**Kick-off: B-flat trumpet for school bands**

School bands and hire shops are asking us for a B-flat trumpet for beginners, from ten-year-olds to adults. They want one that plays in tune, survives lessons, and can be looked after by the pupil. We plan 4,000 a year, in batches. Factory cost must stay under €200 so that it can sell at about €600.

**Playing**
- Three valves lower the pitch by two, one and three semitones, each within 5 cents, at A = 440 Hz, in a cool horn and a warm one.
- Valves pressed together go sharp on any horn. The player's left hand must be able to bring every such combination back into tune while playing.
- Finger travel at most 18 mm, and at most 3.5 N anywhere in the stroke with the horn held level. The valve returns by itself.
- No audible leak at 0.2 bar of breath pressure.

**Fit**
- Takes standard trumpet mouthpieces: taper 1:20, 9.7 mm across the tip, 24 to 26 mm engaged. One mouthpiece is supplied.
- Without its mouthpiece, it fits the 530 x 190 x 150 mm well of our standard case.
- At most 1.2 kg, for young arms.

**Loads, without lasting bend**
- Lips: 100 N along the horn.
- Left thumb 50 N, left ring finger 40 N, right little finger 50 N, each along the horn where the player takes hold.

**Care and surroundings**
- Warm breath, saliva and sweat, every day. The player must be able to empty condensate during a short rest, without tools.
- Valves and slides come out by hand for oiling and cleaning.
- The lips must not touch bare metal that contains lead.

Processes, suppliers and make-or-buy are open.

# The design

**How long, and how folded**

The horn's fundamental is 116.5 Hz. Half a wave is 345/(2 x 116.5) = 1,480 mm in a cool horn and, at 350 m/s, about 1,500 mm in a warm one. Mouthpiece cup and flare make a trumpet sound longer than its tube, by my estimate some 125 mm here. I therefore make the open air path 1,356 mm with the tuning slide home, and draw the slide about 11 mm when the horn is warm.

In a 530 mm case, 1,356 mm needs at least three runs. Four would make a shorter horn, but add a bow and its joints for nothing the brief asks. So the leadpipe runs forward to the tuning slide, the air comes back through the valves and up the tail, and a bow turns it into the bell. I use a bore of 11.8 mm and a bell of 124.9 mm, middling proportions for a trumpet.

From 1,480 mm, the three intervals need 181, 88 and 280 mm of extra tube. My loops add 181, 90 and 278 mm. With 8 mm more on the first, as a reserve because the 125 mm is an estimate, that valve would be 8 cents flat in a cool horn, where 5 are allowed. It needs no reserve: the thumb can draw a slide that is short, but can't push a long one in past its stop.

All three valves together need 622 mm in a warm horn and get 549. The missing 73 mm is a 37 mm draw of the third slide. A sprung trigger would need a lever, pivots and a linkage for that distance. A finger ring on the slide moves it directly, and both legs stay engaged for 60 mm. The ring's rod can be set over about 45 mm for different hands. The thumb moves the first slide by a saddle.

**A valve a pupil can take apart**

Rotary valves would meet the finger travel, but they need linkages and bearings, and a pupil can't pull a rotor by hand. A piston comes out when its top cap is unscrewed, so I choose pistons.

The stroke follows from the ports. The windway tubes are 12.3 mm outside and cross the piston at a slope, so their holes stretch along its length. On the first piston the two closest holes reach 6.9 and 7.8 mm from their centres. With 16 mm of stroke, 1.3 mm of metal is left between them. That is little, but 18 mm is the most I may use, and short fingers gain from the difference.

The piston is a 16.57 mm stainless shell in a 16.6 mm casing, sealed by oil. Nickel-copper alloy is the dearer choice; the cost aim decides for 304, which also resists condensate. Three brass liners form the windways. Where they crowd each other, the lower one is dimpled, so every mouth still lies on its casing port.

I put the spring in a barrel above the piston, since below it would stand in the water and old oil of the bottom cap. A nylon guide crosses the barrel's slots and sits in two notches of the casing. It carries the spring and stops the piston turning; its lugs differ in width, so it fits only one way round. The spring has 12 coils of 0.5 mm wire, 8 mm in mean diameter: 70,000 x 0.5⁴/(8 x 8³ x 12) = 0.089 N/mm. It is squeezed 22 mm at rest and 38 mm when pressed, which gives 2.0 to 3.4 N. With the horn level, about 40 g of valve helps the finger, which feels 1.6 to 3.0 N. Felts make both stops quiet.

**Tight bends and long tapers**

The elbows at the casings turn on a 7.5 mm radius in 12.5 mm tube, which leaves 1.25 mm at the inside of the bend. That is no job for an ordinary tube bender. I press them as halves from 0.4 mm C260 brass, which is ductile, and braze the seams. The small slide crooks, the links and the liners are made the same way. One pair of elbow tools serves three places and one crook tool three slides, which helps the cost. The tuning crook has 23 mm corners, nearly two diameters, so it is bent from tube and has no seam.

Leadpipe, bell stem, bow and tail are tapered. Drawing them on mandrels would avoid the long seams, but pressed halves use the press and torch we already need. The flare is spun from 0.5 mm sheet, its rim curled round a 2 mm wire for stiffness. Oval flanges, 24 x 11 mm, spread the load of three braces over the thin bell.

Slide tubes are nickel silver, with 12.56 mm legs in 12.6 mm bores and grease between. Casings, caps, stems, buttons and most braces are turned from free-cutting C360. Saddle, hook, ring, ring holder and water keys are cast brass. The mouthpiece is turned too, with 10 µm of silver between lips and leaded brass. The rubber rings that soften the first and third slides' stops are bought O-rings, 12 x 1 mm.

**Water**

With the horn level, water gathers in the tuning crook and the third slide's crook. Each gets a sprung key with a cork on a 4.4 mm rim. Breath at 0.2 bar lifts with 0.02 x 15.2 = 0.3 N; the spring holds with about 3 N. The nipples sit on the outside of the crooks, so nothing but a 3 mm hole breaks the bore.

**Putting it together**

Casings, spacers, links, knuckles and the second slide's fixed tubes are brazed into one block and the bores honed. The other fixed slide tubes follow, then leadpipe, receiver and braces, then the bell. Each slide is soldered with its legs standing in their own tubes, so that they end up parallel. After buffing and lacquering come the slides and water keys. In each piston, liners, disc and barrel are brazed and the shell is ground; only then is the barrel slotted, located from the ports. Guide, spring, stem and the stem's felt go on, then the piston into its casing, then the caps, the upper felt and the button.

**Check against the brief**

- Intonation: met by calculation. The first valve is within 1 cent in a cool horn and 3 sharp in a warm one. The second is within 3. The third is 2 to 6 sharp, which its slide corrects: a 3 mm draw adds the 6 mm that a warm horn lacks. The first horns must still bear this out.
- Combinations: met by calculation, 37 mm needed and 60 available.
- Finger travel and force: met, 16 mm and at most 3.0 N. The valve's own return: met, with at least 1.6 N left over its weight.
- Leaks at 0.2 bar: to be tested.
- Mouthpiece: met, 25 mm engaged.
- Case: met, 479 x 170 x 130 mm over bow, bell, bottom caps and second-slide knob.
- Mass: met, 1.05 kg.
- Lips, 100 N: to be tested. The leadpipe's thinnest section, 17.5 mm², sees only 6 MPa; the soldered joints are the question.
- Little finger, 50 N: to be tested. The hook's root sees 50 x 9.7/7.2 = 67 MPa, against roughly 120 at yield.
- Ring finger, 40 N: to be tested. The ring's wall sees about 100 MPa, and its rod is held only by a thumbscrew.
- Thumb, 50 N: to be tested, and the weakest spot. The saddle sees 50 x 13.1/7.2 = 91 MPa. In the first slide's elbows I estimate 51 MPa if both share the push and 93 if the upper one takes it all, against about 105 for annealed brass. Only the lower one's tube is braced, to the tail; the upper one has no brace in the model yet. So small a margin on an estimate stays open: before release, either its ferrule gets a brace too or a closer sum must clear the elbow.
- Condensate: partly met. The two keys empty the long slides in a moment; the first and second slides must be pulled out. They leave their tubes after 33 and 13 mm, and before release the buyer must say whether that will do in a short rest, or whether each needs a key of its own, at more cost and weight. The model still has no key on either of these slides.
- Breath, saliva and sweat: not shown. Steel pistons and nickel silver slides resist them, but saliva can draw the zinc out of a C260 leadpipe; a low-zinc brass must be tried for it before release.
- Care by hand: met for all valves and slides.
- Lips off leaded brass: met.
- Cost: not costed; quotes for parts and labour must be summed against the €200 first. Steel pistons, shared press tools and turned bar serve it; the many soldered joints work against it.

One more trade-off: the third piston's lower windway has the deepest dimple, and I estimate that it keeps 88% of its section.

design.py (build123d, millimetres) builds the pieces and their assembly, and ends with product, the parts list, where each made piece names the folder of its shop programs. Its other words: bodies: what moves as one, the first standing still; joins: how the copies of a body hold; joints: a tree, each at 0 in the pose drawn; stops: copies that meet at the end of a range; springs: their two ends; order: each copy with the way it comes from, and how far; show: about six seconds of the product at work; stands: false if it is held, hung or bolted down; comes_out: pulls right out; yearly: how many are made in a year; spec: the ratings, loads, sizes and flows of such a product. Part 1 of 2:

FILE: design.py
"""B-flat trumpet, standing on its bell. The bell's axis is x = 0; the valves lie along x in the plane y = 0."""
from functools import cache
from math import asin, cos, degrees, hypot, radians, sin

from build123d import *


# Layout. The open air path is 1,356 long; the three loops add 181, 90 and 278: a tone, a half tone and a tone and a half.
valve_pitch, z_second = 24.5, 309
z_valves = (z_second + valve_pitch, z_second, z_second - valve_pitch)
y_bell = -21
x_upper, slide_span = 54, 20  # the loop ports of each valve
x_lower = x_upper + slide_span
x_link, x_inlet = 66.5, 65
link_lean, tail_lean, second_lean = 20, 30, 20
# Ports as (x, degrees from straight up toward the player's left): middle port, low port, and the side of the loop
ports = (((x_link, 180 - link_lean), (x_lower, tail_lean), 270),
         ((x_link, link_lean), (x_lower, 180 - link_lean), 270 + second_lean),
         ((x_inlet, 270), (x_lower, link_lean), 180))

# Tubes
sheet, crook_sheet, solder_play = 0.5, 0.4, 0.05
tube_d, bore, tuning_wall = 12.5, 11.8, 0.45
outer_d, outer_bore = 13.5, 12.6
# Each slide is soldered with its legs in their own tubes, so they stand parallel. The film of grease in the close fit seals it and holds it; the first and third glide on light grease
leg_d, lead_in = outer_bore - 0.04, 0.15
ring_line_at, ring_line_w, ring_line_depth = 1.2, 0.5, 0.1
knuckle_start, knuckle_straight, knuckle_bend, knuckle_end = 5.3, 10, 7.5, 16  # from the casing's axis
y_back = knuckle_straight + knuckle_bend
y_tail = -knuckle_straight * sin(radians(tail_lean)) - knuckle_bend * (1 - cos(radians(tail_lean)))
neck, lap, end_gap, butt_gap, bumper = 11.5, 4.5, 0.5, 0.1, 1
ferrule, tuning_ferrule = 9, 15
first_reach, second_reach, third_reach = 59.5, 28.5, 122.5  # from the casing's axis to the crook
first_outer = first_reach - neck - ferrule - bumper
second_floor, second_mouth = 10.3, second_reach - lap - 0.5  # the second slide's tubes start right at the casing, behind the valves
third_upper = third_reach - neck - ferrule - bumper
third_fixed = 65
third_lower = third_reach - neck - third_fixed - bumper
tuning_upper, tuning_lower = 77, 113
tuning_leg = 80
tuning_reach, tuning_lap, tuning_straight = neck + tuning_lower + tuning_ferrule, 6, 11
tuning_corner = 23
bead_d, bead_w = 15, 1.5
bumper_bore = 12  # O-ring 12 x 1, stretched onto the inner tube

# Bell: outside radius at each height
bell_d = 124.9
rim_wire = 2  # rolled into the rim
rim_bead = rim_wire / 2 + sheet
rim_r = bell_d / 2 - rim_bead
flare_rows = [(18.2, 62), (21.5, 45), (25.6, 33.5), (29.8, 25.5), (35.2, 17.5), (42.5, 9.8), (51, 3.6), (rim_r, sheet)]
z_bow, bow_d, tail_ds = 434, 14.5, (13.2, 12.7)  # one taper runs on round the bow and down the tail
stem_rows = [flare_rows[0], (15.7, 81), (14, 105), (12.1, 144), (10.9, 183), (9.8, 223), (8.8, 270), (7.9, 341), (7.6, 380), (bow_d / 2, z_bow)]
bow_r = hypot(x_lower, y_tail - y_bell) / 2
tail_joint, bell_ferrule_at, bell_ferrule = 17.5, 12.5, 10.5  # from the first casing's axis
z_tail = z_valves[0] + tail_joint

# Mouthpiece and receiver: standard trumpet shank, 9.7 at the tip, taper 1:20, 25 engaged
z_tip, mouthpiece_l, shank_d, shank_taper, engaged, shank_gap = 451, 87, 9.7, 1 / 20, 25, 3
receiver_l, receiver_d, receiver_af, receiver_hex = 45, 12.2, 13, 7.5
z_receiver = z_tip + engaged - receiver_l
venturi_d, leadpipe_wall = 9.9, 0.6  # outside, at the receiver
leadpipe_lap = 5
z_leadpipe = z_valves[2] - neck - tuning_lower + tuning_upper - leadpipe_lap
leadpipe_l = z_tip - shank_gap - z_leadpipe
leadpipe_rows = [(tube_d / 2, 0), (tube_d / 2, leadpipe_lap), (venturi_d / 2, z_receiver - z_leadpipe), (venturi_d / 2, leadpipe_l)]

# Valves, along x
stroke = 16
casing_d, baluster_d, casing_bore, spring_room = 19.5, 20.5, 16.6, 18.2
knuckle_seat = casing_bore / 2 + 0.1  # the knuckles end just clear of the piston
casing_top, top_shoulder, baluster_end, bottom_shoulder, casing_bottom = -12.5, -7, 23.5, 100, 105
top_thread, bottom_thread, fine_pitch = 20, 19, 0.5
run_out, relief_w, relief_depth, relief_over = 1.1, 1.5, 0.35, 0.2  # where threads end
casing_lines = (baluster_end + 0.5, baluster_end + 2.5)
ledge, ledge_slope, notch_depth, notch_reach, lugs = 21.5, 1.5, 2, 8.95, (3, 2)  # a wide and a narrow lug key the piston
piston_d, piston_bore, piston_top, piston_bottom = casing_bore - 0.03, 15.6, 27, 87  # a hollow shell, sealed by its oil film
liner_d, liner_wall = 12.3, 0.85 * crook_sheet  # as balled out
knees, liner_gap = (1.5, 0.5, 1.5), 0.1  # how far the knees of a piston's three windways lie off its axis, and the room between liners
piston_marks = (85.5, 84.5, 83.5)  # one, two or three rings tell the pistons apart
disc_at, disc_t, vent_d = 83.5, 0.8, 5  # air passes through the barrel, round the liners and out by the disc's vent
felt_d = 16  # the button's rim lands on it, clear of the cap's metal
felt_hole, felt, felt_sink = 6, 2, 0.2  # the rim is bedded this deep when the ports are in line
stem_d = 5
collar_d, collar, stem_thread, stem_spigot = 14, 1.5, 10, 4
barrel_d, barrel_bore, slot_w = 11.5, 9.5, 4.2
plug_d, plug_l, shoulder_d, shoulder_t = piston_bore - 0.05, 2.5, 16.3, 0.8  # the barrel's foot closes the shell and seats on its end
barrel_top = casing_top + felt + collar
guide_h, guide_w, guide_play = 2, 4, 0.2
guide_top = ledge + notch_depth - guide_h
slot_ends = (guide_top - stroke - 1, guide_top + guide_h + 0.3)
spring_d, spring_wire, spring_coils, spring_free = 8.5, 0.5, 12, 48.5  # a valve of 40 g takes 1.6 to 3 N, held level
spring_top = barrel_top + stem_spigot
cap_top, cap_recess, cap_bottom, drain_d = -14.8, 1.4, 107, 5.5
felt_top = cap_top + cap_recess - felt
button_thread, button_stud, button_dish, button_dish_d, inlay_d, inlay_seat = 3, 6.5, 0.5, 13.5, 12, 3.2
stem_top = felt_top + felt_sink - button_dish - stroke
gate_well_d, gate_well = 4, 1  # in the button, for the stub of the inlay's gate
x_spacers = (33.5, 91)

# Braces and grips
z_tuning_braces = (180, 151.5)
rod_d, socket_l, socket_floor = 3.5, 8.5, 2.5
z_slide_brace, z_third_brace, z_tail_brace, z_bell_braces = 184.5, 222.5, 375, (226, 439.5)
bell_flange_l, bell_flange_w = 24, 11  # ovals that spread the braces' load over the thin bell
z_thumb, thumb_r, thumb_arms, grip_t, grip_w, foot_t = 363, 12.5, (14.5, 18), 2.4, 8, 1.1
thumb_bead = 3
z_hook, hook_r, hook_sweep, hook_tail = 260.5, 10.5, 155, 8
ring_d, ring_wall, ring_w, ring_rod, ring_rod_l = 24, 1.5, 7, 3.5, 67
z_ring, holder_reach, z_holder, holder_l, holder_w, holder_front, holder_hole = 239.5, 11.5, 195, 15.5, 7, 5, 4
thumb_thread, thumb_shank = 3, 5

# Water keys: radius of the crook, degrees round it to the nipple and to the pivot, and three points of the lever's tail
tail_root = (3.8, 1.7)
third_key, main_key = (slide_span / 2, 30, 73, (tail_root, (2.5, 11), (-2.2, 22))), (tuning_corner, 27, 56, (tail_root, (2.4, 11), (-4.5, 24.5)))
key_lifts = (20, 37.5)  # until the main and the third key's tail lands on its crook
pivot_h, pivot_d, key_t, paddle_l, paddle_w = 5.4, 3.8, 2.4, 15, 7
tail_t, neck_t = 2.2, 2.3
fork_gap, cheek_t, cheek_w, fork_floor, boss_d, boss_h = 11.6, 1.6, 6.2, 4.1, 4.6, 0.9
key_thread, key_pitch, key_run_out, pivot_play = 2.5, 0.45, 0.5, 0.1
nipple_d, nipple_h, drain_hole, cork_d, cork_t, cup_d, cup_h, cup_depth = 7, 0.8, 3, 8, 4, 10, 3, 1.6
nipple_rim, bedded = 4.4, 0.5  # the cork is bedded this deep onto the nipple's rim
coil_r, key_wire, coil_pitch, coil_sweep, loop_r, loop_leg, foot_leg = 2.5, 0.8, 0.82, 1607, 1.65, 4.8, 7
spring_turn, foot_rest = 5.7, 4.2  # degrees to the tail's underside; each foot lies this far out across the fork's floor, and runs on past its edge
key_preload = 26  # degrees: 48 N mm, which presses the cork on with 3 N


def radius_at(rows, z):
    (r0, z0), (r1, z1) = next(pair for pair in zip(rows, rows[1:]) if pair[0][1] <= z <= pair[1][1])
    return r0 + (r1 - r0) * (z - z0) / (z1 - z0)


def leadpipe_r(z):
    return radius_at(leadpipe_rows, z - z_leadpipe)


# Turned pieces. A profile runs up the axis as (r, z), or (r, z, R) at the end of an arc: R > 0 bulges outward.
def turned(outside, inside):
    with BuildPart() as part:
        with BuildSketch(Plane.XZ):
            with BuildLine():
                for profile in (outside, inside):
                    for a, b in zip(profile, profile[1:]):
                        RadiusArc(a[:2], b[:2], -b[2]) if len(b) > 2 else Line(a[:2], b)
                for end in (0, -1):
                    Line(outside[end][:2], inside[end][:2])
            make_face()
        revolve(axis=Axis.Z)
    return part.part


def plain(d, z0, z1):
    return [(d / 2, z0), (d / 2, z1)]


def groove(d, z, width, depth):
    return Pos(0, 0, z) * turned(plain(d + 2, 0, width), plain(d - 2 * depth, 0, width))


def shank_r(z):
    return (shank_d + shank_taper * z) / 2


mouthpiece_outside = [(shank_r(0), 0), (shank_r(27), 27), (shank_r(27), 42.3), (5, 43), (4.8, 47.5), (4.3, 48.8), (4.3, 53), (5.2, 54.6), (5.2, 56.2, 1.6), (4.4, 57.8),
                      (4.4, 61), (6, 64.5, -4.7), (9.3, 72, 10), (9.5, 75), (11.2, 77, -2.1), (11.9, 77.3), (13.5, 79.5, 2.4), (13.5, 83.5), (10, mouthpiece_l, 3.5)]
throat_d, cup_floor, cup_funnel = 3.7, 75.5, 7
backbore = [(4.4, 0), (throat_d / 2, 68)]  # one smooth taper up to a short throat
mouthpiece_cup = [(throat_d / 2, cup_floor - (cup_funnel - throat_d) / 2), (cup_funnel / 2, cup_floor), (8.1, 84.8, 12.5), (9.9, mouthpiece_l, -2.4)]
drill_point = 0.3  # height of a drill's cone, in diameters


def make_mouthpiece():
    return turned(mouthpiece_outside, backbore + mouthpiece_cup)


receiver_outside = [(6.1, 0), (6.4, 0.3), (6.4, 3), (receiver_d / 2, 3.6), (receiver_d / 2, receiver_l - receiver_hex), (6.6, receiver_l - receiver_hex), (7.6, receiver_l - receiver_hex + 0.6),
                    (7.6, receiver_l - 0.7), (6.4, receiver_l)]
receiver_socket = z_tip - shank_gap - z_receiver
receiver_taper = [(shank_r(-shank_gap), receiver_socket), (shank_r(engaged), receiver_l)]


def make_receiver():
    with BuildPart() as part:
        with BuildSketch():
            RegularPolygon(receiver_af / 2, 6, major_radius=False)
        extrude(amount=receiver_l)
        add(turned(receiver_outside, plain(venturi_d + 2 * solder_play, 0, receiver_socket) + receiver_taper), mode=Mode.INTERSECT)
    return part.part


def eased(d, z0, z1, chamfer=lead_in):
    """A plain profile, chamfered at both ends; a bore's chamfer is negative."""
    return [(d / 2 - chamfer, z0), *plain(d, z0 + abs(chamfer), z1 - abs(chamfer)), (d / 2 - chamfer, z1)]


def make_outer_tube(length):
    with BuildPart() as part:
        add(turned(plain(outer_d, 0, length), eased(outer_bore, 0, length, -lead_in)))
        for z in (ring_line_at, length - ring_line_at - ring_line_w):
            add(groove(outer_d, z, ring_line_w, ring_line_depth), mode=Mode.SUBTRACT)
    return part.part


def inner_length(reach):
    return reach - lap - knuckle_end - end_gap - butt_gap


def make_inner_tube(length):
    return turned(eased(leg_d, 0, length), plain(bore, 0, length))


second_tip, second_shoulder = second_floor + butt_gap, casing_d / 2 + 0.02
second_tube_outside = plain(tube_d, knuckle_start, second_shoulder) + plain(outer_d, second_shoulder, second_mouth)
second_leg_outside = eased(leg_d, second_tip, second_mouth)[:2] + [(leg_d / 2, second_mouth)] + plain(outer_d, second_mouth, second_reach)
second_socket = second_reach - lap - butt_gap


def make_second_outer_tube():
    """Its spigot is brazed straight into the casing."""
    return coped(second_tube_outside, [(0, knuckle_seat, 0)], plain(bore, knuckle_start, second_floor) + [(outer_bore / 2, second_floor)] + eased(outer_bore, second_floor, second_mouth, -lead_in)[2:])


def make_second_inner_tube():
    """Its collar takes the crook."""
    return turned(second_leg_outside, plain(bore, second_tip, second_socket) + plain(outer_bore, second_socket, second_reach))


bead_outside, bead_bore = [(bead_d / 2 - 0.3, 0), (bead_d / 2, 0.3), (bead_d / 2, bead_w - 0.3), (bead_d / 2 - 0.3, bead_w)], outer_d + 2 * solder_play


def make_tube_bead():
    return turned(bead_outside, plain(bead_bore, 0, bead_w))


bell_ferrule_outside = [(6.9, 0), (7.2, bell_ferrule / 2, 46), (6.9, bell_ferrule, 46)]
bell_ferrule_step = tail_joint - bell_ferrule_at
bell_ferrule_inside = plain(outer_bore, 0, bell_ferrule_step - 0.5) + plain(tail_ds[1] + 3 * solder_play, bell_ferrule_step, bell_ferrule)


def make_bell_ferrule():
    return turned(bell_ferrule_outside, bell_ferrule_inside)


# Valves
casing_outside = [(top_thread / 2 - 0.4, casing_top), (top_thread / 2, casing_top + 0.4), (top_thread / 2, top_shoulder), (baluster_d / 2, top_shoulder), (baluster_d / 2, baluster_end - 1),
                  (casing_d / 2, baluster_end), (casing_d / 2, bottom_shoulder), (bottom_thread / 2, bottom_shoulder), (bottom_thread / 2, casing_bottom - 0.4), (bottom_thread / 2 - 0.4, casing_bottom)]
casing_inside = plain(spring_room, casing_top, ledge - ledge_slope) + plain(casing_bore, ledge, casing_bottom)  # the slope leads the piston into the honed bore
casing_reliefs = ((top_thread, top_shoulder - relief_w), (bottom_thread, bottom_shoulder))
notch_outline = [(notch_reach, -lugs[0] / 2), (notch_reach, lugs[0] / 2), (0, lugs[0] / 2), (0, lugs[1] / 2), (-notch_reach, lugs[1] / 2), (-notch_reach, -lugs[1] / 2), (0, -lugs[1] / 2), (0, -lugs[0] / 2)]


def around(x, angle, r):
    return Vector(r * cos(radians(angle)), r * sin(radians(angle)), x)


def casing_ports(valve):
    middle, low, loop = ports[valve]
    return middle, low, (x_upper, loop), (x_lower, loop)


def make_casing(valve):
    with BuildPart() as part:
        add(turned(casing_outside, casing_inside))
        for x in casing_lines:
            add(groove(casing_d, x, ring_line_w, 2 * ring_line_depth), mode=Mode.SUBTRACT)
        for d, x in casing_reliefs:
            add(groove(d, x, relief_w, relief_depth), mode=Mode.SUBTRACT)
        with BuildSketch(Plane.XY.offset(ledge - ledge_slope)):
            Polygon(*notch_outline, align=None)
        extrude(amount=ledge_slope + notch_depth, mode=Mode.SUBTRACT)
        for x, angle in casing_ports(valve):
            with BuildSketch(Plane(origin=(0, 0, x), z_dir=around(0, angle, 1))):
                Circle(outer_bore / 2)
            extrude(amount=casing_d, mode=Mode.SUBTRACT)
    return part.part


def windway(valve, way):
    """The plane of a windway, with its knee at the origin and y outward, and its two mouths. Way 0 leads through with the piston up, 1 and 2 to the loop with it down."""
    middle, low, upper, lower = (around(*port, piston_d / 2) for port in casing_ports(valve))
    a, b = (port - Vector(0, 0, stroke * bool(way)) for port in ((middle, low), (middle, upper), (low, lower))[way])
    out = Vector(a.X + b.X, a.Y + b.Y).normalized()
    return Plane(origin=out * knees[way] + Vector(0, 0, (a.Z + b.Z) / 2), x_dir=a - b, z_dir=(a - b).cross(out)), (a, b)


piston_chamfer, port_d = 0.25, liner_d + solder_play


def make_piston(valve):
    with BuildPart() as part:
        add(turned(eased(piston_d, piston_top, piston_bottom, piston_chamfer), plain(piston_bore, piston_top, piston_bottom)))
        for x in piston_marks[:valve + 1]:
            add(groove(piston_d, x, ring_line_w, ring_line_depth), mode=Mode.SUBTRACT)
        for plane, mouths in (windway(valve, way) for way in range(3)):
            for mouth in mouths:
                with BuildSketch(Plane(origin=plane.origin, z_dir=mouth - plane.origin)):
                    Circle(port_d / 2)
                extrude(amount=casing_d, mode=Mode.SUBTRACT)
    return part.part


def liner_body(valve, way, d):
    """The track of a ball, in by one mouth, round the knee and out by the other."""
    plane, mouths = windway(valve, way)
    with BuildPart() as part:
        Sphere(d / 2)
        for mouth in mouths:
            with BuildSketch(Plane(origin=(0, 0, 0), x_dir=(0, 0, 1), z_dir=plane.to_local_coords(mouth))):
                Circle(d / 2)
            extrude(amount=2 * casing_d)
        if way == 2:  # dimpled, alike in both halves, where the other two pass it, so that every mouth lies on its casing port
            for other in (0, 1):
                neighbour = plane.location.inverse() * windway(valve, other)[0].location * liner_body(valve, other, 2 * (liner_d + liner_gap) - d)
                add([neighbour, Rot(0, 180, 0) * neighbour], mode=Mode.SUBTRACT)
    return part.part


def make_liner_half(valve, way):
    # A liner slides in at the shell's end. Balls then draw its ends out into the ports, where it is brazed and ground flush
    with BuildPart() as part:
        add(liner_body(valve, way, liner_d))
        add(liner_body(valve, way, liner_d - 2 * liner_wall), mode=Mode.SUBTRACT)
        add(windway(valve, way)[0].location.inverse() * turned(plain(piston_d, piston_top, piston_bottom), plain(0, piston_top, piston_bottom)), mode=Mode.INTERSECT)
        split(bisect_by=Plane.XY)
    return part.part


def make_piston_disc():
    return turned(plain(plug_d, 0, disc_t), plain(vent_d, 0, disc_t))


barrel_bottom, barrel_tapped = piston_top + plug_l, stem_spigot + 1
barrel_outside = plain(barrel_d, barrel_top, piston_top - shoulder_t) + plain(shoulder_d, piston_top - shoulder_t, piston_top) + plain(plug_d, piston_top, barrel_bottom)


def make_spring_barrel():
    # The slot is milled after brazing, with the piston located by its ports, so that the guide turns them to the casing's
    with BuildPart() as part:
        add(turned(barrel_outside, plain(stem_thread, barrel_top, barrel_top + barrel_tapped) + plain(barrel_bore, barrel_top + barrel_tapped, barrel_bottom)))
        with BuildSketch(Plane.YZ):
            SlotCenterPoint((0, sum(slot_ends) / 2), (0, slot_ends[0]), slot_w)
        extrude(amount=barrel_d, both=True, mode=Mode.SUBTRACT)
    return part.part


guide_reach = notch_reach - guide_play / 2


def make_valve_guide():
    shoulder = casing_bore / 2 - 0.8
    with BuildPart() as part:
        with BuildSketch():
            Rectangle(2 * shoulder, guide_w)
            for side, lug in zip((1, -1), lugs):
                with Locations((side * guide_reach / 2, 0)):
                    Rectangle(guide_reach, lug - guide_play)
        extrude(amount=guide_h)
        with BuildSketch():  # the spigot that centres the spring
            SlotOverall(spring_d - 2 * spring_wire - 0.5, guide_w - 1)
        extrude(amount=-1, taper=10)
    return part.part


def make_valve_spring():
    return turned(plain(spring_d, 0, guide_top - spring_top), plain(spring_d - 2 * spring_wire, 0, guide_top - spring_top))


stem_collar, stem_tapped, stem_drilled = barrel_top - collar, button_stud + 1, button_stud + 2.5
stem_mouth = plain(button_thread + 0.6, stem_top, stem_top + 2)  # clears the stud's plain root
stem_outside = [*plain(stem_d, stem_top, stem_collar), (collar_d / 2 - 0.3, stem_collar), (collar_d / 2, stem_collar + 0.3), (collar_d / 2, barrel_top), (stem_thread / 2, barrel_top),
                (stem_thread / 2, spring_top - 0.4), (stem_thread / 2 - 0.4, spring_top)]


def make_valve_stem():
    core, floor = button_thread - fine_pitch, stem_top + stem_drilled
    tapped = plain(button_thread, stem_mouth[1][1], stem_top + stem_tapped) + plain(core, stem_top + stem_tapped, floor)
    with BuildPart() as part:
        add(turned(stem_outside, stem_mouth + tapped + plain(0, floor + drill_point * core, spring_top)))
        add(groove(stem_thread, barrel_top, relief_w, relief_depth), mode=Mode.SUBTRACT)
    return part.part


def make_felt():
    return turned(plain(felt_d, 0, felt), plain(felt_hole, 0, felt))


top_mouth, bottom_floor = top_shoulder - 0.1, casing_bottom + 0.5  # the top cap seats on the casing's end, the bottom cap on its shoulder
knurl_count, knurl_depth = 72, 0.2
top_cap_outside = [(8.3, cap_top), (10.7, -12.6, 3.5), (11.2, -12), (11.2, -10), (10.7, -9.4), (10.7, top_mouth)]
top_cap_recess = plain(felt_d + 0.2, cap_top, cap_top + cap_recess)
bottom_cap_outside = [(10.4, bottom_shoulder), (10.4, 102.3), (11.2, 103.2, 1.2), (11.2, 104.6), (10.4, 105.5, 1.2), (9.2, cap_bottom, 2)]
stem_hole = stem_d + 0.4


def knurled(outside, inside, count=knurl_count):
    """A turned piece, with a straight knurl on its widest band."""
    r = max(p[0] for p in outside)
    z0, z1 = (p[1] for p in outside if p[0] == r)
    with BuildPart() as part:
        add(turned(outside, inside))
        with BuildSketch(Plane.XY.offset(z0)):
            with PolarLocations(r, count):
                RegularPolygon(knurl_depth, 4)
        extrude(amount=z1 - z0, mode=Mode.SUBTRACT)
    return part.part


def make_top_cap():
    socket = plain(top_thread + relief_over, casing_top, casing_top + relief_w) + plain(top_thread, casing_top + relief_w, top_mouth)
    return knurled(top_cap_outside, top_cap_recess + plain(stem_hole, cap_top + cap_recess, casing_top) + socket)


def make_bottom_cap():
    socket = plain(bottom_thread, bottom_shoulder, bottom_floor - relief_w) + plain(bottom_thread + relief_over, bottom_floor - relief_w, bottom_floor)
    return knurled(bottom_cap_outside, socket + plain(drain_d, bottom_floor, cap_bottom))


button_outside = [(6.5, -4.3), (8.15, -0.8, 4.6), (7.6, button_dish, 1.7), (button_thread / 2, button_dish), (button_thread / 2, button_stud - 0.4), (button_thread / 2 - 0.4, button_stud)]
button_recess = plain(inlay_d + 0.2, button_outside[0][1], -inlay_seat)


def make_finger_button():
    with BuildPart() as part:
        add(turned(button_outside, button_recess + plain(gate_well_d, -inlay_seat, gate_well - inlay_seat) + plain(0, gate_well - inlay_seat, button_stud)))
        add(turned(plain(button_dish_d, 0, button_dish), plain(button_thread + 0.1, 0, button_dish)), mode=Mode.SUBTRACT)
    return part.part


def make_button_inlay():
    with BuildPart() as part:
        with BuildSketch(Plane.XZ):
            with BuildLine():
                Polyline((0, 2), (0, 0), (inlay_d / 2, 0), (inlay_d / 2, 1.1))
                TangentArc((0, 2), (inlay_d / 2, 1.1), tangent=(1, 0))
            make_face()
        revolve(axis=Axis.Z)
    return part.part


# The bender can't taper a tube, nor bend it this tight, so crooks, knuckles, liners, leadpipe and bell stem are pressed in halves and brazed
def crook_path(span, more=0):
    with BuildLine() as path:
        bend = CenterArc((0, 0), span / 2, 0, 180)
        for end in (bend @ 0, bend @ 1):
            Line(end, end + (0, -lap - more))
    return path.wire()

def knuckle_path(turn, end, more=0):
    """Out of a casing along x, round the bend, and on to the distance end from the casing's axis."""
    with BuildLine() as path:
        Line((knuckle_start - more, 0), (knuckle_straight, 0))
        bend = JernArc((knuckle_straight, 0), (1, 0), knuckle_bend, turn)
        PolarLine(bend @ 1, end + more - (bend @ 1).dot(bend % 1), turn)
    return path.wire()


def link_path(more=0):
    with BuildLine() as path:
        apex = (0, valve_pitch / 2 * sin(radians(link_lean)) / cos(radians(link_lean)))
        FilletPolyline(around(0, link_lean, knuckle_start - more) - (valve_pitch / 2, 0), apex, around(0, 180 - link_lean, knuckle_start - more) + (valve_pitch / 2, 0), radius=knuckle_bend)
    return path.wire()


def half_tube(path, casings=()):
    with BuildPart() as part:
        with BuildSketch(Plane(origin=path @ 0, x_dir=(0, 0, 1), z_dir=path % 0)):
            Circle(tube_d / 2)
            Circle(tube_d / 2 - crook_sheet, mode=Mode.SUBTRACT)
            split(bisect_by=Plane.YZ)
        sweep(path=path)
        for x in casings:
            with Locations((x, 0)):
                Cylinder(knuckle_seat, casing_d, mode=Mode.SUBTRACT)
    return part.part


def make_crook_half():
    return half_tube(crook_path(slide_span))


def drain_plane(key, side=1):
    return Plane(origin=around(0, 90 - side * (90 - key[1]), key[0]), z_dir=around(0, 90 - side * (90 - key[1]), 1))


def make_third_crook_half(side):
    with BuildPart() as part:
        add(half_tube(crook_path(slide_span)))
        with BuildSketch(drain_plane(third_key, side)):
            Circle(drain_hole / 2)
        extrude(amount=tube_d, mode=Mode.SUBTRACT)
    return part.part


def make_elbow_half(side):
    return half_tube(knuckle_path(side * 90, knuckle_end), [0])


def make_bell_knuckle_half(side):
    return half_tube(knuckle_path(side * tail_lean, tail_joint - 2 * butt_gap), [0])


def make_link_half():
    return half_tube(link_path(), [-valve_pitch / 2, valve_pitch / 2])


def make_straight_knuckle():
    return coped(plain(tube_d, knuckle_start, knuckle_end), [(0, knuckle_seat, 0)], plain(bore, knuckle_start, knuckle_end))


def horn(rows, curve, wall):
    """What lies within a tapered tube along x, this far under its skin."""
    with BuildPart() as part:
        with BuildSketch():
            with BuildLine():
                skin = curve(*[(z, r - wall) for r, z in rows])
                Polyline(skin @ 0, (rows[0][1], 0), (rows[-1][1], 0), skin @ 1)
            make_face()
        revolve(axis=Axis.X)
    return part.part


def half(outside, inside):
    with BuildPart() as part:
        add(outside)
        add(inside, mode=Mode.SUBTRACT)
        split(bisect_by=Plane.XY.offset(solder_play))  # the gap for the braze
    return part.part


def make_leadpipe_half():
    return half(*(horn(leadpipe_rows, Polyline, wall) for wall in (0, leadpipe_wall)))


tail_rows = [(tail_ds[1] / 2, z_tail), (tail_ds[0] / 2, z_bow)]


@cache
def bell_body(wall):
    """Stem, bow and tail, this far under the skin: the stem lies along x, and the bow turns toward y."""
    with BuildPart() as part:
        with BuildLine() as bow:
            CenterArc((z_bow, bow_r), bow_r, -90, 180)
        for end, d in enumerate((bow_d, tail_ds[0])):
            with BuildSketch(Plane(origin=bow.line @ end, x_dir=(0, 1 - 2 * end, 0), z_dir=bow.line % end)):
                Circle(d / 2 - wall)
        sweep(path=bow.line, multisection=True)
        add(horn(stem_rows, Spline, wall))
        add(Pos(0, 2 * bow_r) * horn(tail_rows, Line, wall))
    return part.part


def make_bell_stem_half(side):
    back = half(bell_body(0), bell_body(sheet))
    return back if side > 0 else mirror(back, Plane.XZ)


def flare_line():
    """The middle of the sheet, from the seam to the rim."""
    return Edge.make_spline([(r - sheet / 2, z) for r, z in flare_rows[:-1]] + [(rim_r, sheet / 2)], tangents=[(0.16, -1), (1, 0)])


rim_curl = 250


def make_bell_flare(rolled=True):
    # Spun on its own, brazed to the stem and polished flush
    with BuildPart() as part:
        with BuildSketch(Plane.XZ):
            with BuildLine() as line:
                add(flare_line())
                curl = rim_bead - sheet / 2
                JernArc((rim_r, sheet / 2), (1, 0), curl, rim_curl) if rolled else PolarLine((rim_r, sheet / 2), curl * radians(rim_curl) * 0.96, 0)
            trace(line_width=sheet)
        revolve(axis=Axis.Z)
        split(bisect_by=Plane.XY.offset(flare_rows[0][1]), keep=Keep.BOTTOM)
    return part.part


def make_rim_wire():
    with BuildPart() as part:
        Torus(rim_r, rim_wire / 2)
    return part.part


def bent_tube(d, wall, moves):
    """From the origin along y: straights, and (radius, degrees) bends toward x."""
    with BuildPart() as part:
        with BuildLine() as path:
            last = Line((0, 0), (0, moves[0]))
            for move in moves[1:]:
                last = JernArc(last @ 1, last % 1, move[0], -move[1]) if isinstance(move, tuple) else Line(last @ 1, last @ 1 + last % 1 * move)
        with BuildSketch(Plane.XZ):
            Circle(d / 2)
            Circle(d / 2 - wall, mode=Mode.SUBTRACT)
        sweep(path=path.wire())
    return part.part


tuning_moves = [tuning_straight, (tuning_corner, 90), x_inlet - 2 * tuning_corner, (tuning_corner, 90), tuning_straight]
tuning_centre = Pos(x_inlet - tuning_corner, tuning_straight)  # of the corner that carries the key


def make_tuning_crook():
    with BuildPart() as part:
        add(bent_tube(tube_d, tuning_wall, tuning_moves))
        with BuildSketch(Plane(tuning_centre * drain_plane(main_key).location)):
            Circle(drain_hole / 2)
        extrude(amount=tube_d, mode=Mode.SUBTRACT)
    return part.part


# Braces lie along z, from the axis of one tube to that of the other; their feet are hollowed to the tubes, as (z, radius, degrees from x).
def coped(outside, feet, inside=None):
    with BuildPart() as part:
        add(turned(outside, inside or plain(0, outside[0][1], outside[-1][1])))
        for z, r, angle in feet:
            with BuildSketch(Plane(origin=(0, 0, z), z_dir=around(0, angle, 1))):
                Circle(r)
            extrude(amount=10, both=True, mode=Mode.SUBTRACT)
    return part.part


def spool(span, r0, r1, foot, *waist, cross=0):
    """Profile and feet of a brace with a flange at each end, and equal steps of the waist's diameters between them."""
    z0, z1 = (r0 ** 2 - foot ** 2 / 4) ** 0.5 - 0.1, span - (r1 ** 2 - foot ** 2 / 4) ** 0.5 + 0.1
    if not waist:
        return plain(foot, z0, z1), [(0, r0, 0), (span, r1, cross)]
    a, b = r0 + flange_t, span - r1 - flange_t
    step = (b - a) / len(waist)
    middle = [p for n, d in enumerate(waist) for p in plain(d, a + n * step, a + (n + 1) * step)]
    return plain(foot, z0, a) + middle + plain(foot, b, z1), [(0, r0, 0), (span, r1, cross)]


outer_r, foot_play, flange_t = outer_d / 2 + 0.02, 0.1, 0.8
on_flange = solder_play + flange_t + foot_play
spacer = spool(valve_pitch, casing_d / 2 + 0.02, casing_d / 2 + 0.02, 8, 6.4, 7.4, 6.4)
slide_brace = spool(slide_span, outer_r, outer_r, 8.5, 5, 6, 5)
third_brace = spool(hypot(x_lower - x_inlet, y_back), outer_r, outer_r, 8.5, 4)
tail_brace = spool(y_back - y_tail, outer_r, radius_at(tail_rows, z_tail_brace) + solder_play, 8.5, 4)
bell_post = spool(-y_bell, baluster_d / 2 + 0.02, radius_at(stem_rows, z_second) + on_flange, 10, cross=90)
leadpipe_post = spool(y_back, baluster_d / 2 + 0.02, leadpipe_r(z_second) + 0.05, 10, cross=90)
front_brace = spool(y_back - y_bell, outer_r, radius_at(stem_rows, z_bell_braces[0]) + on_flange + solder_play, 10, 6)
rear_lean = asin((z_bell_braces[1] - z_bow) / bow_r)  # the rear brace stands between the receiver and the start of the bow
to_bow = Vector(0, y_bell - y_back) + Vector(x_lower, y_tail - y_bell) * (1 - cos(rear_lean)) / 2
rear_brace = spool(to_bow.length, receiver_d / 2 + 0.02, bow_d / 2 + on_flange + foot_play, 9, 6.5, cross=-degrees(rear_lean))
socket_top = outer_r + socket_l
socket_outside = [*plain(8, 5.3, outer_r + 0.6), (2.5, outer_r + 1.4), (2.5, socket_top - 0.4), (2.1, socket_top)]
knob_outside = [*plain(4, 6.3, 8.3), (3.75, 8.3), (3.75, 9.6), (1, 10.6, 5)]
rod_l = x_inlet - 2 * (outer_r + socket_floor)


def make_brace(brace):
    return coped(*brace)


def frame(origin, x_dir, z_dir):
    return Plane(origin=origin, x_dir=x_dir, z_dir=z_dir).location


X, Y, Z = Vector(1, 0, 0), Vector(0, 1, 0), Vector(0, 0, 1)
to_tail = Vector(x_lower, y_tail - y_bell).normalized()
bell = frame((0, y_bell), Z, Z.cross(to_tail))
flange_seats = [frame((0, y_bell, z), Z, Y) for z in (z_bell_braces[0], z_second)]
flange_seats += [frame(Vector(0, y_back, z_bell_braces[1]) + to_bow, Z * cos(rear_lean) + to_tail * sin(rear_lean), -to_bow)]


def flange_skins(n):
    return [flange_seats[n].inverse() * bell * bell_body(-solder_play - t) for t in (flange_t, 0)]


def make_bell_flange(n):
    outside, inside = flange_skins(n)
    with BuildPart() as part:
        with BuildSketch():
            Ellipse(bell_flange_l / 2, bell_flange_w / 2)
        extrude(amount=15)
        add(outside, mode=Mode.INTERSECT)
        add(inside, mode=Mode.SUBTRACT)
    return part.part


def make_brace_socket():
    return coped(socket_outside, [(0, outer_r, 0)], plain(0, socket_outside[0][1], outer_r + socket_floor) + plain(rod_d + 2 * solder_play, outer_r + socket_floor, socket_top))


def make_brace_rod():
    return turned(plain(rod_d, 0, rod_l), plain(0, 0, rod_l))


def make_knob():
    return coped(knob_outside, [(0, outer_r, 0)])


# Grips stand toward -x on a tube that runs along y.
def grip(path, r, foot_y, foot_l, foot_w, beads=()):
    with BuildPart() as part:
        with BuildSketch(Plane.XZ):
            Circle(r + foot_t)
        extrude(amount=30, both=True)
        with BuildSketch(Plane.YZ):
            with Locations((foot_y, 0)):
                Ellipse(foot_l / 2, foot_w / 2)
        extrude(amount=-10, mode=Mode.INTERSECT)
        with BuildSketch(Plane(origin=path @ 0, x_dir=(0, 0, 1), z_dir=path % 0)):
            RectangleRounded(grip_w, grip_t, 0.8)
        sweep(path=path)
        for bead in beads:
            with Locations(bead):
                Cylinder(thumb_bead / 2, grip_w + 0.2)
        with BuildSketch(Plane.XZ):
            Circle(r)
        extrude(amount=30, both=True, mode=Mode.SUBTRACT)
    return part.part


def make_thumb_saddle():
    x = -outer_r - 0.6 - grip_t / 2 - thumb_r
    with BuildLine() as path:
        CenterArc((x, 0), thumb_r, -90, 180)
        for side, arm in zip((1, -1), thumb_arms):
            Line((x, side * thumb_r), (x - arm, side * thumb_r))
    return grip(path.wire(), outer_r, 1.5, 17, 10, beads=[(x - arm, side * (thumb_r - 0.2)) for side, arm in zip((1, -1), thumb_arms)])


hook_foot_at, hook_foot_l = -2, 26  # a long foot spreads the pull over the thin leadpipe
hook_seat = leadpipe_r(z_hook + hook_foot_at - hook_foot_l / 2) + 0.02


def make_finger_hook():
    with BuildLine() as path:
        root = Line((-hook_seat - 0.8, -4), (-hook_seat - 0.8, 0))
        bend = JernArc(root @ 1, root % 1, hook_r, hook_sweep)
        tail = PolarLine(bend @ 1, hook_tail, 90 + hook_sweep)
        lip = JernArc(tail @ 1, tail % 1, 2, 90 - hook_sweep)
        PolarLine(lip @ 1, 1.5, 180)
    return grip(path.wire(), hook_seat, hook_foot_at, hook_foot_l, 10)


def make_finger_ring():
    with BuildPart() as part:
        with Locations((ring_rod / 2 - ring_d / 2, 0)):
            Cylinder(ring_d / 2, ring_w)
        with BuildSketch(Plane.XZ):
            RectangleRounded(ring_rod, ring_rod, 0.5)
        extrude(amount=ring_rod_l)
        with Locations((ring_rod / 2 - ring_d / 2, 0)):
            Cylinder(ring_d / 2 - ring_wall, ring_w, mode=Mode.SUBTRACT)
        fillet(part.edges().filter_by(GeomType.CIRCLE).filter_by(lambda e: 1 < e.radius < ring_d / 2 - 1), 0.4)
    return part.part


def make_ring_holder():
    with BuildPart() as part:
        with BuildSketch():
            side = [(-holder_front, holder_w / 2), (3, holder_w / 2), (4.2, 2.8), (holder_reach - 5.5, holder_w / 2)]
            Polygon(*[(x, -y) for x, y in side], *side[::-1], align=None)
            with Locations((holder_reach, 0)):
                Circle(outer_r, mode=Mode.SUBTRACT)
            RectangleRounded(holder_hole, holder_hole, 0.5, mode=Mode.SUBTRACT)
        extrude(amount=holder_l / 2, both=True)
        with BuildSketch(Plane.YZ):
            Circle(thumb_thread / 2)
        extrude(amount=-holder_front, mode=Mode.SUBTRACT)
    return part.part


thumbscrew_outside = [(thumb_thread / 2 - 0.4, 0), (thumb_thread / 2, 0.4), (thumb_thread / 2, thumb_shank), (3.8, thumb_shank), (4.5, thumb_shank + 0.7, 0.8), (4.5, thumb_shank + 2.3), (3.8, thumb_shank + 3, 0.8)]


def make_thumbscrew():
    return knurled(thumbscrew_outside, plain(0, 0, thumb_shank + 3), 30)


# Water keys: the origin is the pivot, x points away from the crook and y toward the lever's tail.
def crook_centre(key):
    return Pos(-key[0] - tube_d / 2 - pivot_h, 0)


def key_seat(key):
    """On the crook's skin at the drain, with z outward."""
    return crook_centre(key) * Rot(0, 0, key[1] - key[2]) * Pos(key[0] + tube_d / 2, 0) * Rot(0, 90, 0)


cup_mouth = nipple_h + cork_t - cup_depth
cup_outside = [*plain(cup_d, cup_mouth, cup_mouth + cup_h - 0.8), (cup_d / 2 - 0.8, cup_mouth + cup_h, 0.8)]


def key_neck(key):
    return Edge.make_tangent_arc(tail_root, (0, -1), (key_seat(key) * Pos(0, cup_d / 2 - 1.2, cup_mouth + cup_h - 1)).position)


def make_water_key(key):
    cup, key_tail = Plane(key_seat(key)), key[3]
    with BuildPart() as part:
        with BuildSketch():
            SlotArc(Edge.make_three_point_arc(*key_tail), tail_t)
        extrude(amount=4, both=True)
        with BuildSketch(Plane.YZ):  # the paddle
            with Locations((key_tail[2][1] + 2.3 - paddle_l / 2, 0)):
                Ellipse(paddle_l / 2, paddle_w / 2)
        extrude(amount=10, both=True, mode=Mode.INTERSECT)
        with BuildSketch():
            SlotArc(Edge.make_three_point_arc(*key_tail), tail_t)
            SlotArc(key_neck(key), neck_t)
            SlotCenterPoint((1, 0), (0, 0), cheek_w)
        extrude(amount=key_t / 2, both=True)
        add(key_seat(key) * turned(cup_outside, plain(0, cup_mouth, cup_mouth + cup_h)))
        with BuildSketch(cup.offset(cup_mouth)):
            Circle(cork_d / 2 + solder_play)
        extrude(amount=cup_depth, mode=Mode.SUBTRACT)
        Cylinder(pivot_d / 2, key_t, mode=Mode.SUBTRACT)
    return part.part


cheek_face, boss_face, thread_end = fork_gap / 2 + cheek_t, -fork_gap / 2 - cheek_t - boss_h, -fork_gap / 2 - key_run_out


def make_key_saddle(key):
    with BuildPart() as part:
        with Locations(crook_centre(key)):
            Torus(key[0], tube_d / 2 + foot_t)
        with BuildSketch(Plane.YZ):  # the flange
            with Locations((2.5, 0)):
                RectangleRounded(12, 7, 2)
        extrude(amount=-10, mode=Mode.INTERSECT)
        with BuildSketch():
            Circle(cheek_w / 2)
            Rectangle(pivot_h + 2, cheek_w, align=(Align.MAX, Align.CENTER))
        extrude(amount=cheek_face, both=True)
        with BuildSketch():
            Circle(boss_d / 2)
        extrude(amount=boss_face)
        with Locations((-fork_floor, 0)):
            Box(10, 20, fork_gap, align=(Align.MIN, Align.CENTER, Align.CENTER), mode=Mode.SUBTRACT)
        with Locations(crook_centre(key)):
            Torus(key[0], tube_d / 2 + 0.02, mode=Mode.SUBTRACT)
        bore = plain(key_thread, boss_face, thread_end) + plain(key_thread + 0.1, thread_end, 0) + plain(pivot_d, 0, cheek_face)
        add(turned(bore, plain(0, boss_face, cheek_face)), mode=Mode.SUBTRACT)
    return part.part


nipple_top = nipple_h + bedded
nipple_outside = plain(nipple_d, -1.4, nipple_h - 0.2) + plain(nipple_rim, nipple_h - 0.2, nipple_top)


def make_drain_nipple():
    """It sits on the crook's skin, hollowed to it, and leaves the bore smooth."""
    with BuildPart() as part:
        add(turned(nipple_outside, plain(drain_hole, nipple_outside[0][1], nipple_top)))
        with Locations((0, 0, -tuning_corner - tube_d / 2)):
            Torus(tuning_corner, tube_d / 2 + 0.02, rotation=(0, 90, 0), mode=Mode.SUBTRACT)
    return part.part


def make_key_cork():
    return turned(plain(cork_d, 0, cork_t), plain(0, 0, cork_t))


# A shoulder screw: it tightens against the tapped cheek, and leaves the fork free. Its head is on the far side
screw_head_d, screw_neck, screw_top, screw_root = 5.2, cheek_face + 0.2, cheek_face + 1.5, key_thread - 0.65 * key_pitch
screw_shank = plain(screw_root, thread_end, -fork_gap / 2) + plain(pivot_d - pivot_play, -fork_gap / 2, screw_neck) + plain(screw_head_d, screw_neck, screw_top)


def make_key_screw():
    with BuildPart() as part:
        add(turned(plain(key_thread, boss_face, thread_end) + screw_shank, plain(0, boss_face, screw_top)))
        with Locations((0, 0, screw_top)):
            Box(screw_head_d + 1, 0.5, 1.2, mode=Mode.SUBTRACT)
    return part.part


coil_end = loop_r + coil_pitch * coil_sweep / 360
spring_foot = around(coil_end, -coil_sweep, coil_r)
spring_heading = around(0, -coil_sweep - 90, 1)


def make_key_spring():
    # Two coils on the pivot, each with a foot across the fork's floor; the loop between them lifts the lever's tail. The coils are drawn as rings
    with BuildPart() as part:
        with BuildLine(Plane.YZ.offset(coil_r)) as loop:
            FilletPolyline((0, -loop_r), (loop_leg + loop_r, -loop_r), (loop_leg + loop_r, loop_r), (0, loop_r), radius=loop_r - 0.01)
        with BuildSketch(Plane(origin=loop.wire() @ 0, z_dir=loop.wire() % 0)):
            Circle(key_wire / 2 - 0.005)
        sweep(path=loop.wire())
        for side in (1, -1):
            with BuildSketch(Plane.XY.offset(side * (loop_r - key_wire / 2))):
                Circle(coil_r + key_wire / 2)
                Circle(coil_r - key_wire / 2, mode=Mode.SUBTRACT)
            extrude(amount=side * (coil_end - loop_r + key_wire))
            with BuildSketch(Plane(origin=(spring_foot.X, spring_foot.Y, side * coil_end), z_dir=spring_heading)):
                Circle(key_wire / 2 - 0.005)
            extrude(amount=foot_leg)
    return part.part


def make_bumper_ring():
    with BuildPart() as part:
        Torus((bumper_bore + bumper) / 2, bumper / 2)
    return part.part


valves = [frame((0, 0, z), Z, X) for z in z_valves]
second_way = Vector(0, cos(radians(second_lean)), sin(radians(second_lean)))
first, second = frame((0, y_back, z_valves[0]), X, Z), frame((0, 0, z_second), X, second_way)  # a slide draws out along its z
third, tuning = frame((0, 0, z_valves[2]), X, -Z), frame((0, y_back, z_valves[2]), X, -Z)
legs, tuning_tubes = (x_upper, x_lower), (0, x_inlet)
x_rod = x_upper - holder_reach
crooks = [slide * Pos(sum(legs) / 2, 0, reach) * Rot(90, 0, 0) for slide, reach in ((first, first_reach), (second, second_reach), (third, third_reach))]
tuning_crook = tuning * Pos(0, 0, tuning_reach - tuning_lap) * Rot(90, 0, 0)
keys = [centre * Rot(0, 0, key[2]) * crook_centre(key).inverse() for centre, key in ((tuning_crook * tuning_centre, main_key), (crooks[2], third_key))]
seats = [keys[0] * key_seat(main_key), keys[1] * key_seat(third_key)]
key_springs = [key * Rot(0, 0, spring_turn) for key in keys]
over, about = Rot(180, 0, 0), Rot(0, 180, 0)


def liner_halves(valve, way):
    piece = make_liner_half(valve, way)
    return [valves[valve] * windway(valve, way)[0].location * turn * piece for turn in (Pos(), about)]


def port(valve, x, angle):
    return valves[valve] * Pos(0, 0, x) * Rot(0, 0, angle)


leg_tip, tuning_tip = knuckle_end + end_gap, tuning_reach - tuning_lap - tuning_leg
leg_starts = list(zip(legs, (knuckle_end + butt_gap, leg_tip)))  # the upper inner tube is fixed, the lower one slides
upper_leg = third * Pos(x_upper, 0, third_reach - third_upper)
elbows = [port(0, x, ports[0][2]) for x in legs] + [port(2, *ports[2][0]) * over]
bell_knuckle = port(0, *ports[0][1])
links = [frame((x, 0, z - valve_pitch / 2), Z, X) for x, z in zip((x_link, x_lower), z_valves)]
bumpers = [(first, x_upper, ferrule), (first, x_lower, first_outer), (third, x_upper, ferrule), (third, x_lower, third_fixed)]
to_tuning = Vector(x_inlet - x_lower, y_back).normalized()
knob_way = around(0, 55, 1)

if __name__ == "__main__":
    assembly = Compound(children=[
        valves[0] * make_casing(0),  # First casing-1
        valves[1] * make_casing(1),  # Second casing-1
        valves[2] * make_casing(2),  # Third casing-1
        *[frame((x, 0, z), X, -Z) * make_brace(spacer) for z in z_valves[:2] for x in x_spacers],  # Casing spacer
        *[place * turn * make_link_half() for place in links for turn in (Pos(), about)],  # Link half
        *[place * make_elbow_half(1) for place in elbows],  # Elbow left half
        *[place * over * make_elbow_half(-1) for place in elbows],  # Elbow right half
        bell_knuckle * over * make_bell_knuckle_half(1),  # Bell knuckle left half-1
        bell_knuckle * make_bell_knuckle_half(-1),  # Bell knuckle right half-1
        *[third * Pos(x, 0) * make_straight_knuckle() for x in legs],  # Straight knuckle
        *[slide * Pos(x, 0, at) * make_outer_tube(ferrule) for slide, x, at in ((first, x_upper, neck), (first, x_lower, first_reach - ferrule), (third, x_upper, neck))],  # Ferrule
        *[first * Pos(x, 0, at) * make_outer_tube(first_outer) for x, at in zip(legs, (first_reach - first_outer, neck))],  # First outer tube
        *[first * Pos(x, 0, at) * make_inner_tube(inner_length(first_reach)) for x, at in leg_starts],  # First inner tube
        *[second * Pos(x, 0) * make_second_outer_tube() for x in legs],  # Second outer tube
        *[second * Pos(x, 0) * make_second_inner_tube() for x in legs],  # Second inner tube
        upper_leg * make_outer_tube(third_upper),  # Third upper tube-1
        upper_leg * make_tube_bead(),  # Tube bead-1
        third * Pos(x_lower, 0, neck) * make_outer_tube(third_fixed),  # Third fixed tube-1
        third * Pos(x_lower, 0, third_reach - third_lower) * make_outer_tube(third_lower),  # Third lower tube-1
        *[third * Pos(x, 0, at) * make_inner_tube(inner_length(third_reach)) for x, at in leg_starts],  # Third inner tube
        *[slide * Pos(x, 0, neck + at + bumper / 2) * make_bumper_ring() for slide, x, at in bumpers],  # Bumper ring
        *[place * turn * make_crook_half() for place in crooks[:2] for turn in (Pos(), about)],  # Crook half
        crooks[2] * make_third_crook_half(1),  # Third crook back half-1
        crooks[2] * about * make_third_crook_half(-1),  # Third crook front half-1
        crooks[1] * frame((0, slide_span / 2 + tube_d / 2 - outer_r), X, Y) * make_knob(),  # Knob-1
        frame((x_lower, 0, z_third_brace), Z, knob_way) * make_knob(),  # Knob-2
        tuning * Pos(0, 0, neck + tuning_lower - tuning_upper) * make_outer_tube(tuning_upper),  # Upper tuning tube-1
        tuning * Pos(x_inlet, 0, neck) * make_outer_tube(tuning_lower),  # Lower tuning tube-1

        *[tuning * Pos(x, 0, neck + tuning_lower) * make_outer_tube(tuning_ferrule) for x in tuning_tubes],  # Tuning ferrule
        *[tuning * Pos(x, 0, tuning_tip) * make_inner_tube(tuning_leg) for x in tuning_tubes],  # Tuning leg
        tuning_crook * make_tuning_crook(),  # Tuning crook-1
        *[frame((x, y_back, z), Z, way) * make_brace_socket() for z in z_tuning_braces for x, way in zip(tuning_tubes, (X, -X))],  # Brace socket
        *[frame((outer_r + socket_floor, y_back, z), Z, X) * make_brace_rod() for z in z_tuning_braces],  # Brace rod
        frame((x_upper, 0, z_slide_brace), Z, X) * make_brace(slide_brace),  # Slide brace-1
        frame((x_lower, 0, z_third_brace), Z, to_tuning) * make_brace(third_brace),  # Third brace-1
        frame((x_lower, y_back, z_tail_brace), Z, -Y) * make_brace(tail_brace),  # Tail brace-1
        frame((0, 0, z_second), X, -Y) * make_brace(bell_post),  # Bell post-1
        frame((0, 0, z_second), X, Y) * make_brace(leadpipe_post),  # Leadpipe post-1
        frame((0, y_back, z_bell_braces[0]), Z, -Y) * make_brace(front_brace),  # Front brace-1
        frame((0, y_back, z_bell_braces[1]), Z, to_bow) * make_brace(rear_brace),  # Rear brace-1
        *[frame((0, y_back, z_leadpipe), Z, way) * make_leadpipe_half() for way in (-Y, Y)],  # Leadpipe half
        Pos(0, y_back, z_receiver) * make_receiver(),  # Receiver-1
        Pos(0, y_back, z_tip) * make_mouthpiece(),  # Mouthpiece-1
        frame((0, y_back, z_hook), X, -Y) * make_finger_hook(),  # Finger hook-1
        Pos(0, y_bell) * make_bell_flare(),  # Bell flare-1
        Pos(0, y_bell, rim_bead) * make_rim_wire(),  # Rim wire-1
        bell * make_bell_stem_half(1),  # Bell stem back half-1
        bell * over * make_bell_stem_half(-1),  # Bell stem front half-1
        flange_seats[0] * make_bell_flange(0),  # Front flange-1
        flange_seats[1] * make_bell_flange(1),  # Post flange-1
        flange_seats[2] * make_bell_flange(2),  # Rear flange-1
        Pos(x_lower, y_tail, z_valves[0] + bell_ferrule_at) * make_bell_ferrule(),  # Bell ferrule-1
        frame((x_upper, y_back, z_thumb), X, -Y) * make_thumb_saddle(),  # Thumb saddle-1
        Pos(x_rod, 0, z_holder) * make_ring_holder(),  # Ring holder-1
        frame((x_rod + (holder_hole - ring_rod) / 2, 0, z_ring), X, -Y) * make_finger_ring(),  # Finger ring-1
        frame((x_rod + holder_hole / 2 - ring_rod, 0, z_holder), Z, -X) * make_thumbscrew(),  # Thumbscrew-1
        keys[0] * make_key_saddle(main_key),  # Main key saddle-1
        keys[1] * make_key_saddle(third_key),  # Third key saddle-1
        keys[0] * make_water_key(main_key),  # Main water key-1
        keys[1] * make_water_key(third_key),  # Third water key-1
        *[place * make_key_spring() for place in key_springs],  # Key spring
        *[key * make_key_screw() for key in keys],  # Key screw
        *[seat * make_drain_nipple() for seat in seats],  # Drain nipple
        *[seat * Pos(0, 0, nipple_h) * make_key_cork() for seat in seats],  # Key cork
        valves[0] * make_piston(0),  # First piston-1
        valves[1] * make_piston(1),  # Second piston-1
        valves[2] * make_piston(2),  # Third piston-1
        *liner_halves(0, 0),  # First open liner half
        *liner_halves(0, 1),  # First upper liner half
        *liner_halves(0, 2),  # First lower liner half
        *liner_halves(1, 0),  # Second open liner half
        *liner_halves(1, 1),  # Second upper liner half
        *liner_halves(1, 2),  # Second lower liner half
        *liner_halves(2, 0),  # Third open liner half
        *liner_halves(2, 1),  # Third upper liner half
        *liner_halves(2, 2),  # Third lower liner half
        *[valve * Pos(0, 0, disc_at) * make_piston_disc() for valve in valves],  # Piston disc
        *[valve * make_spring_barrel() for valve in valves],  # Spring barrel
        *[valve * Pos(0, 0, guide_top) * make_valve_guide() for valve in valves],  # Valve guide
        *[valve * Pos(0, 0, spring_top) * make_valve_spring() for valve in valves],  # Valve spring
        *[valve * make_valve_stem() for valve in valves],  # Valve stem
        *[valve * Pos(0, 0, x) * make_felt() for x in (casing_top, felt_top) for valve in valves],  # Felt
        *[valve * make_top_cap() for valve in valves],  # Top cap
        *[valve * make_bottom_cap() for valve in valves],  # Bottom cap
        *[valve * Pos(0, 0, stem_top) * make_finger_button() for valve in valves],  # Finger button
        *[valve * Pos(0, 0, stem_top - inlay_seat) * over * make_button_inlay() for valve in valves],  # Button inlay
    ])


def copies(name, *numbers):
    return [f"{name}-{n}" for n in numbers or (1,)]


def soldered(*run):
    """Joins along a run of copies; a list stands for the two halves of one tube."""
    run = [[item] if isinstance(item, str) else item for item in run]
    return [[*pair, "solder"] for pair in run if len(pair) == 2] + [[a, b, "solder"] for one, other in zip(run, run[1:]) for a in one for b in other]


def put(names, way=None, travel=30):
    return {"put": [names] if isinstance(names, str) else names, **({"from": list(way), "travel": travel} if way else {})}


def group(name, *steps):
    return {"group": name, "steps": list(steps)}


def halves(name, pair, way):
    return group(name, put(pair[0]), put(pair[1], way, 20))


def port_way(angle):
    return Vector(0, -sin(radians(angle)), cos(radians(angle)))


def point(place, *at):
    return list((place * Pos(*at)).position)


ordinals = ("First", "Second", "Third")
casings = [f"{n} casing-1" for n in ordinals]
link_halves, crook_halves = ([copies(name, 1, 2), copies(name, 3, 4)] for name in ("Link half", "Crook half"))
elbow_halves = [[f"Elbow left half-{n}", f"Elbow right half-{n}"] for n in (1, 2, 3)]
knuckle_halves = ["Bell knuckle left half-1", "Bell knuckle right half-1"]
third_halves = ["Third crook back half-1", "Third crook front half-1"]
leadpipe, stem = copies("Leadpipe half", 1, 2), ["Bell stem front half-1", "Bell stem back half-1"]
liners = [[f"{name} {way} liner half" for way in ("open", "upper", "lower")] for name in ordinals]
key_names = ("Main", "Third")
key_ways = [Plane(key).x_dir for key in keys]
seat_ways = [Plane(seat).z_dir for seat in seats]

solder_runs = [
    *[(casings[n // 2], f"Casing spacer-{n + 1}", casings[n // 2 + 1]) for n in range(4)],
    *[(casings[n], link_halves[n], casings[n + 1]) for n in (0, 1)],
    (casings[0], elbow_halves[0], "Ferrule-1", "First inner tube-1"),
    (casings[0], elbow_halves[1], "First outer tube-2", "Tail brace-1", stem[1]),
    (casings[0], knuckle_halves, "Bell ferrule-1", stem, "Bell flare-1", "Rim wire-1"),
    *[(casings[1], f"Second outer tube-{n}") for n in (1, 2)],
    (casings[2], "Straight knuckle-1", "Ferrule-3", "Third inner tube-1"),
    (casings[2], "Straight knuckle-2", "Third fixed tube-1", "Third brace-1", "Lower tuning tube-1"), ("Third fixed tube-1", "Knob-2"),
    (casings[2], elbow_halves[2], "Lower tuning tube-1", "Brace socket-2", "Brace rod-1", "Brace socket-1", "Upper tuning tube-1", leadpipe, "Receiver-1"),
    (leadpipe[0], "Leadpipe post-1", casings[1], "Bell post-1", "Post flange-1", stem[1], "Front flange-1", "Front brace-1", "Upper tuning tube-1"),
    ("Receiver-1", "Rear brace-1", "Rear flange-1", stem[1]),
    *[(half, "Finger hook-1") for half in leadpipe],
    ("Thumb saddle-1", "First outer tube-1", crook_halves[0], "Ferrule-2", "First inner tube-2"),
    ("Second inner tube-1", crook_halves[1], "Second inner tube-2"), *[(half, "Knob-1") for half in crook_halves[1]],
    ("Tube bead-1", "Third upper tube-1", third_halves, "Third lower tube-1", "Third inner tube-2"), ("Ring holder-1", "Third upper tube-1", "Slide brace-1", "Third lower tube-1"),
    *[("Drain nipple-2", half, "Third key saddle-1") for half in third_halves],
    ("Tuning leg-1", "Tuning ferrule-1", "Tuning crook-1", "Tuning ferrule-2", "Tuning leg-2"), ("Drain nipple-1", "Tuning crook-1", "Main key saddle-1"),
    ("Tuning ferrule-1", "Brace socket-3", "Brace rod-2", "Brace socket-4", "Tuning ferrule-2"),
    *[(f"Piston disc-{n}", f"{name} piston-1", f"Spring barrel-{n}") for n, name in enumerate(ordinals, 1)],
    *[(f"{name} piston-1", copies(liner, 1, 2)) for name, three in zip(ordinals, liners) for liner in three]]


def key_steps(n):
    name = key_names[n - 1]
    return [put(f"Key spring-{n}", key_ways[n - 1]), group(f"{name} key", put(f"{name} water key-1"), put(f"Key cork-{n}", -seat_ways[n - 1], 5)),
            put(f"@{name} key", key_ways[n - 1]), put(f"Key screw-{n}", Y)]
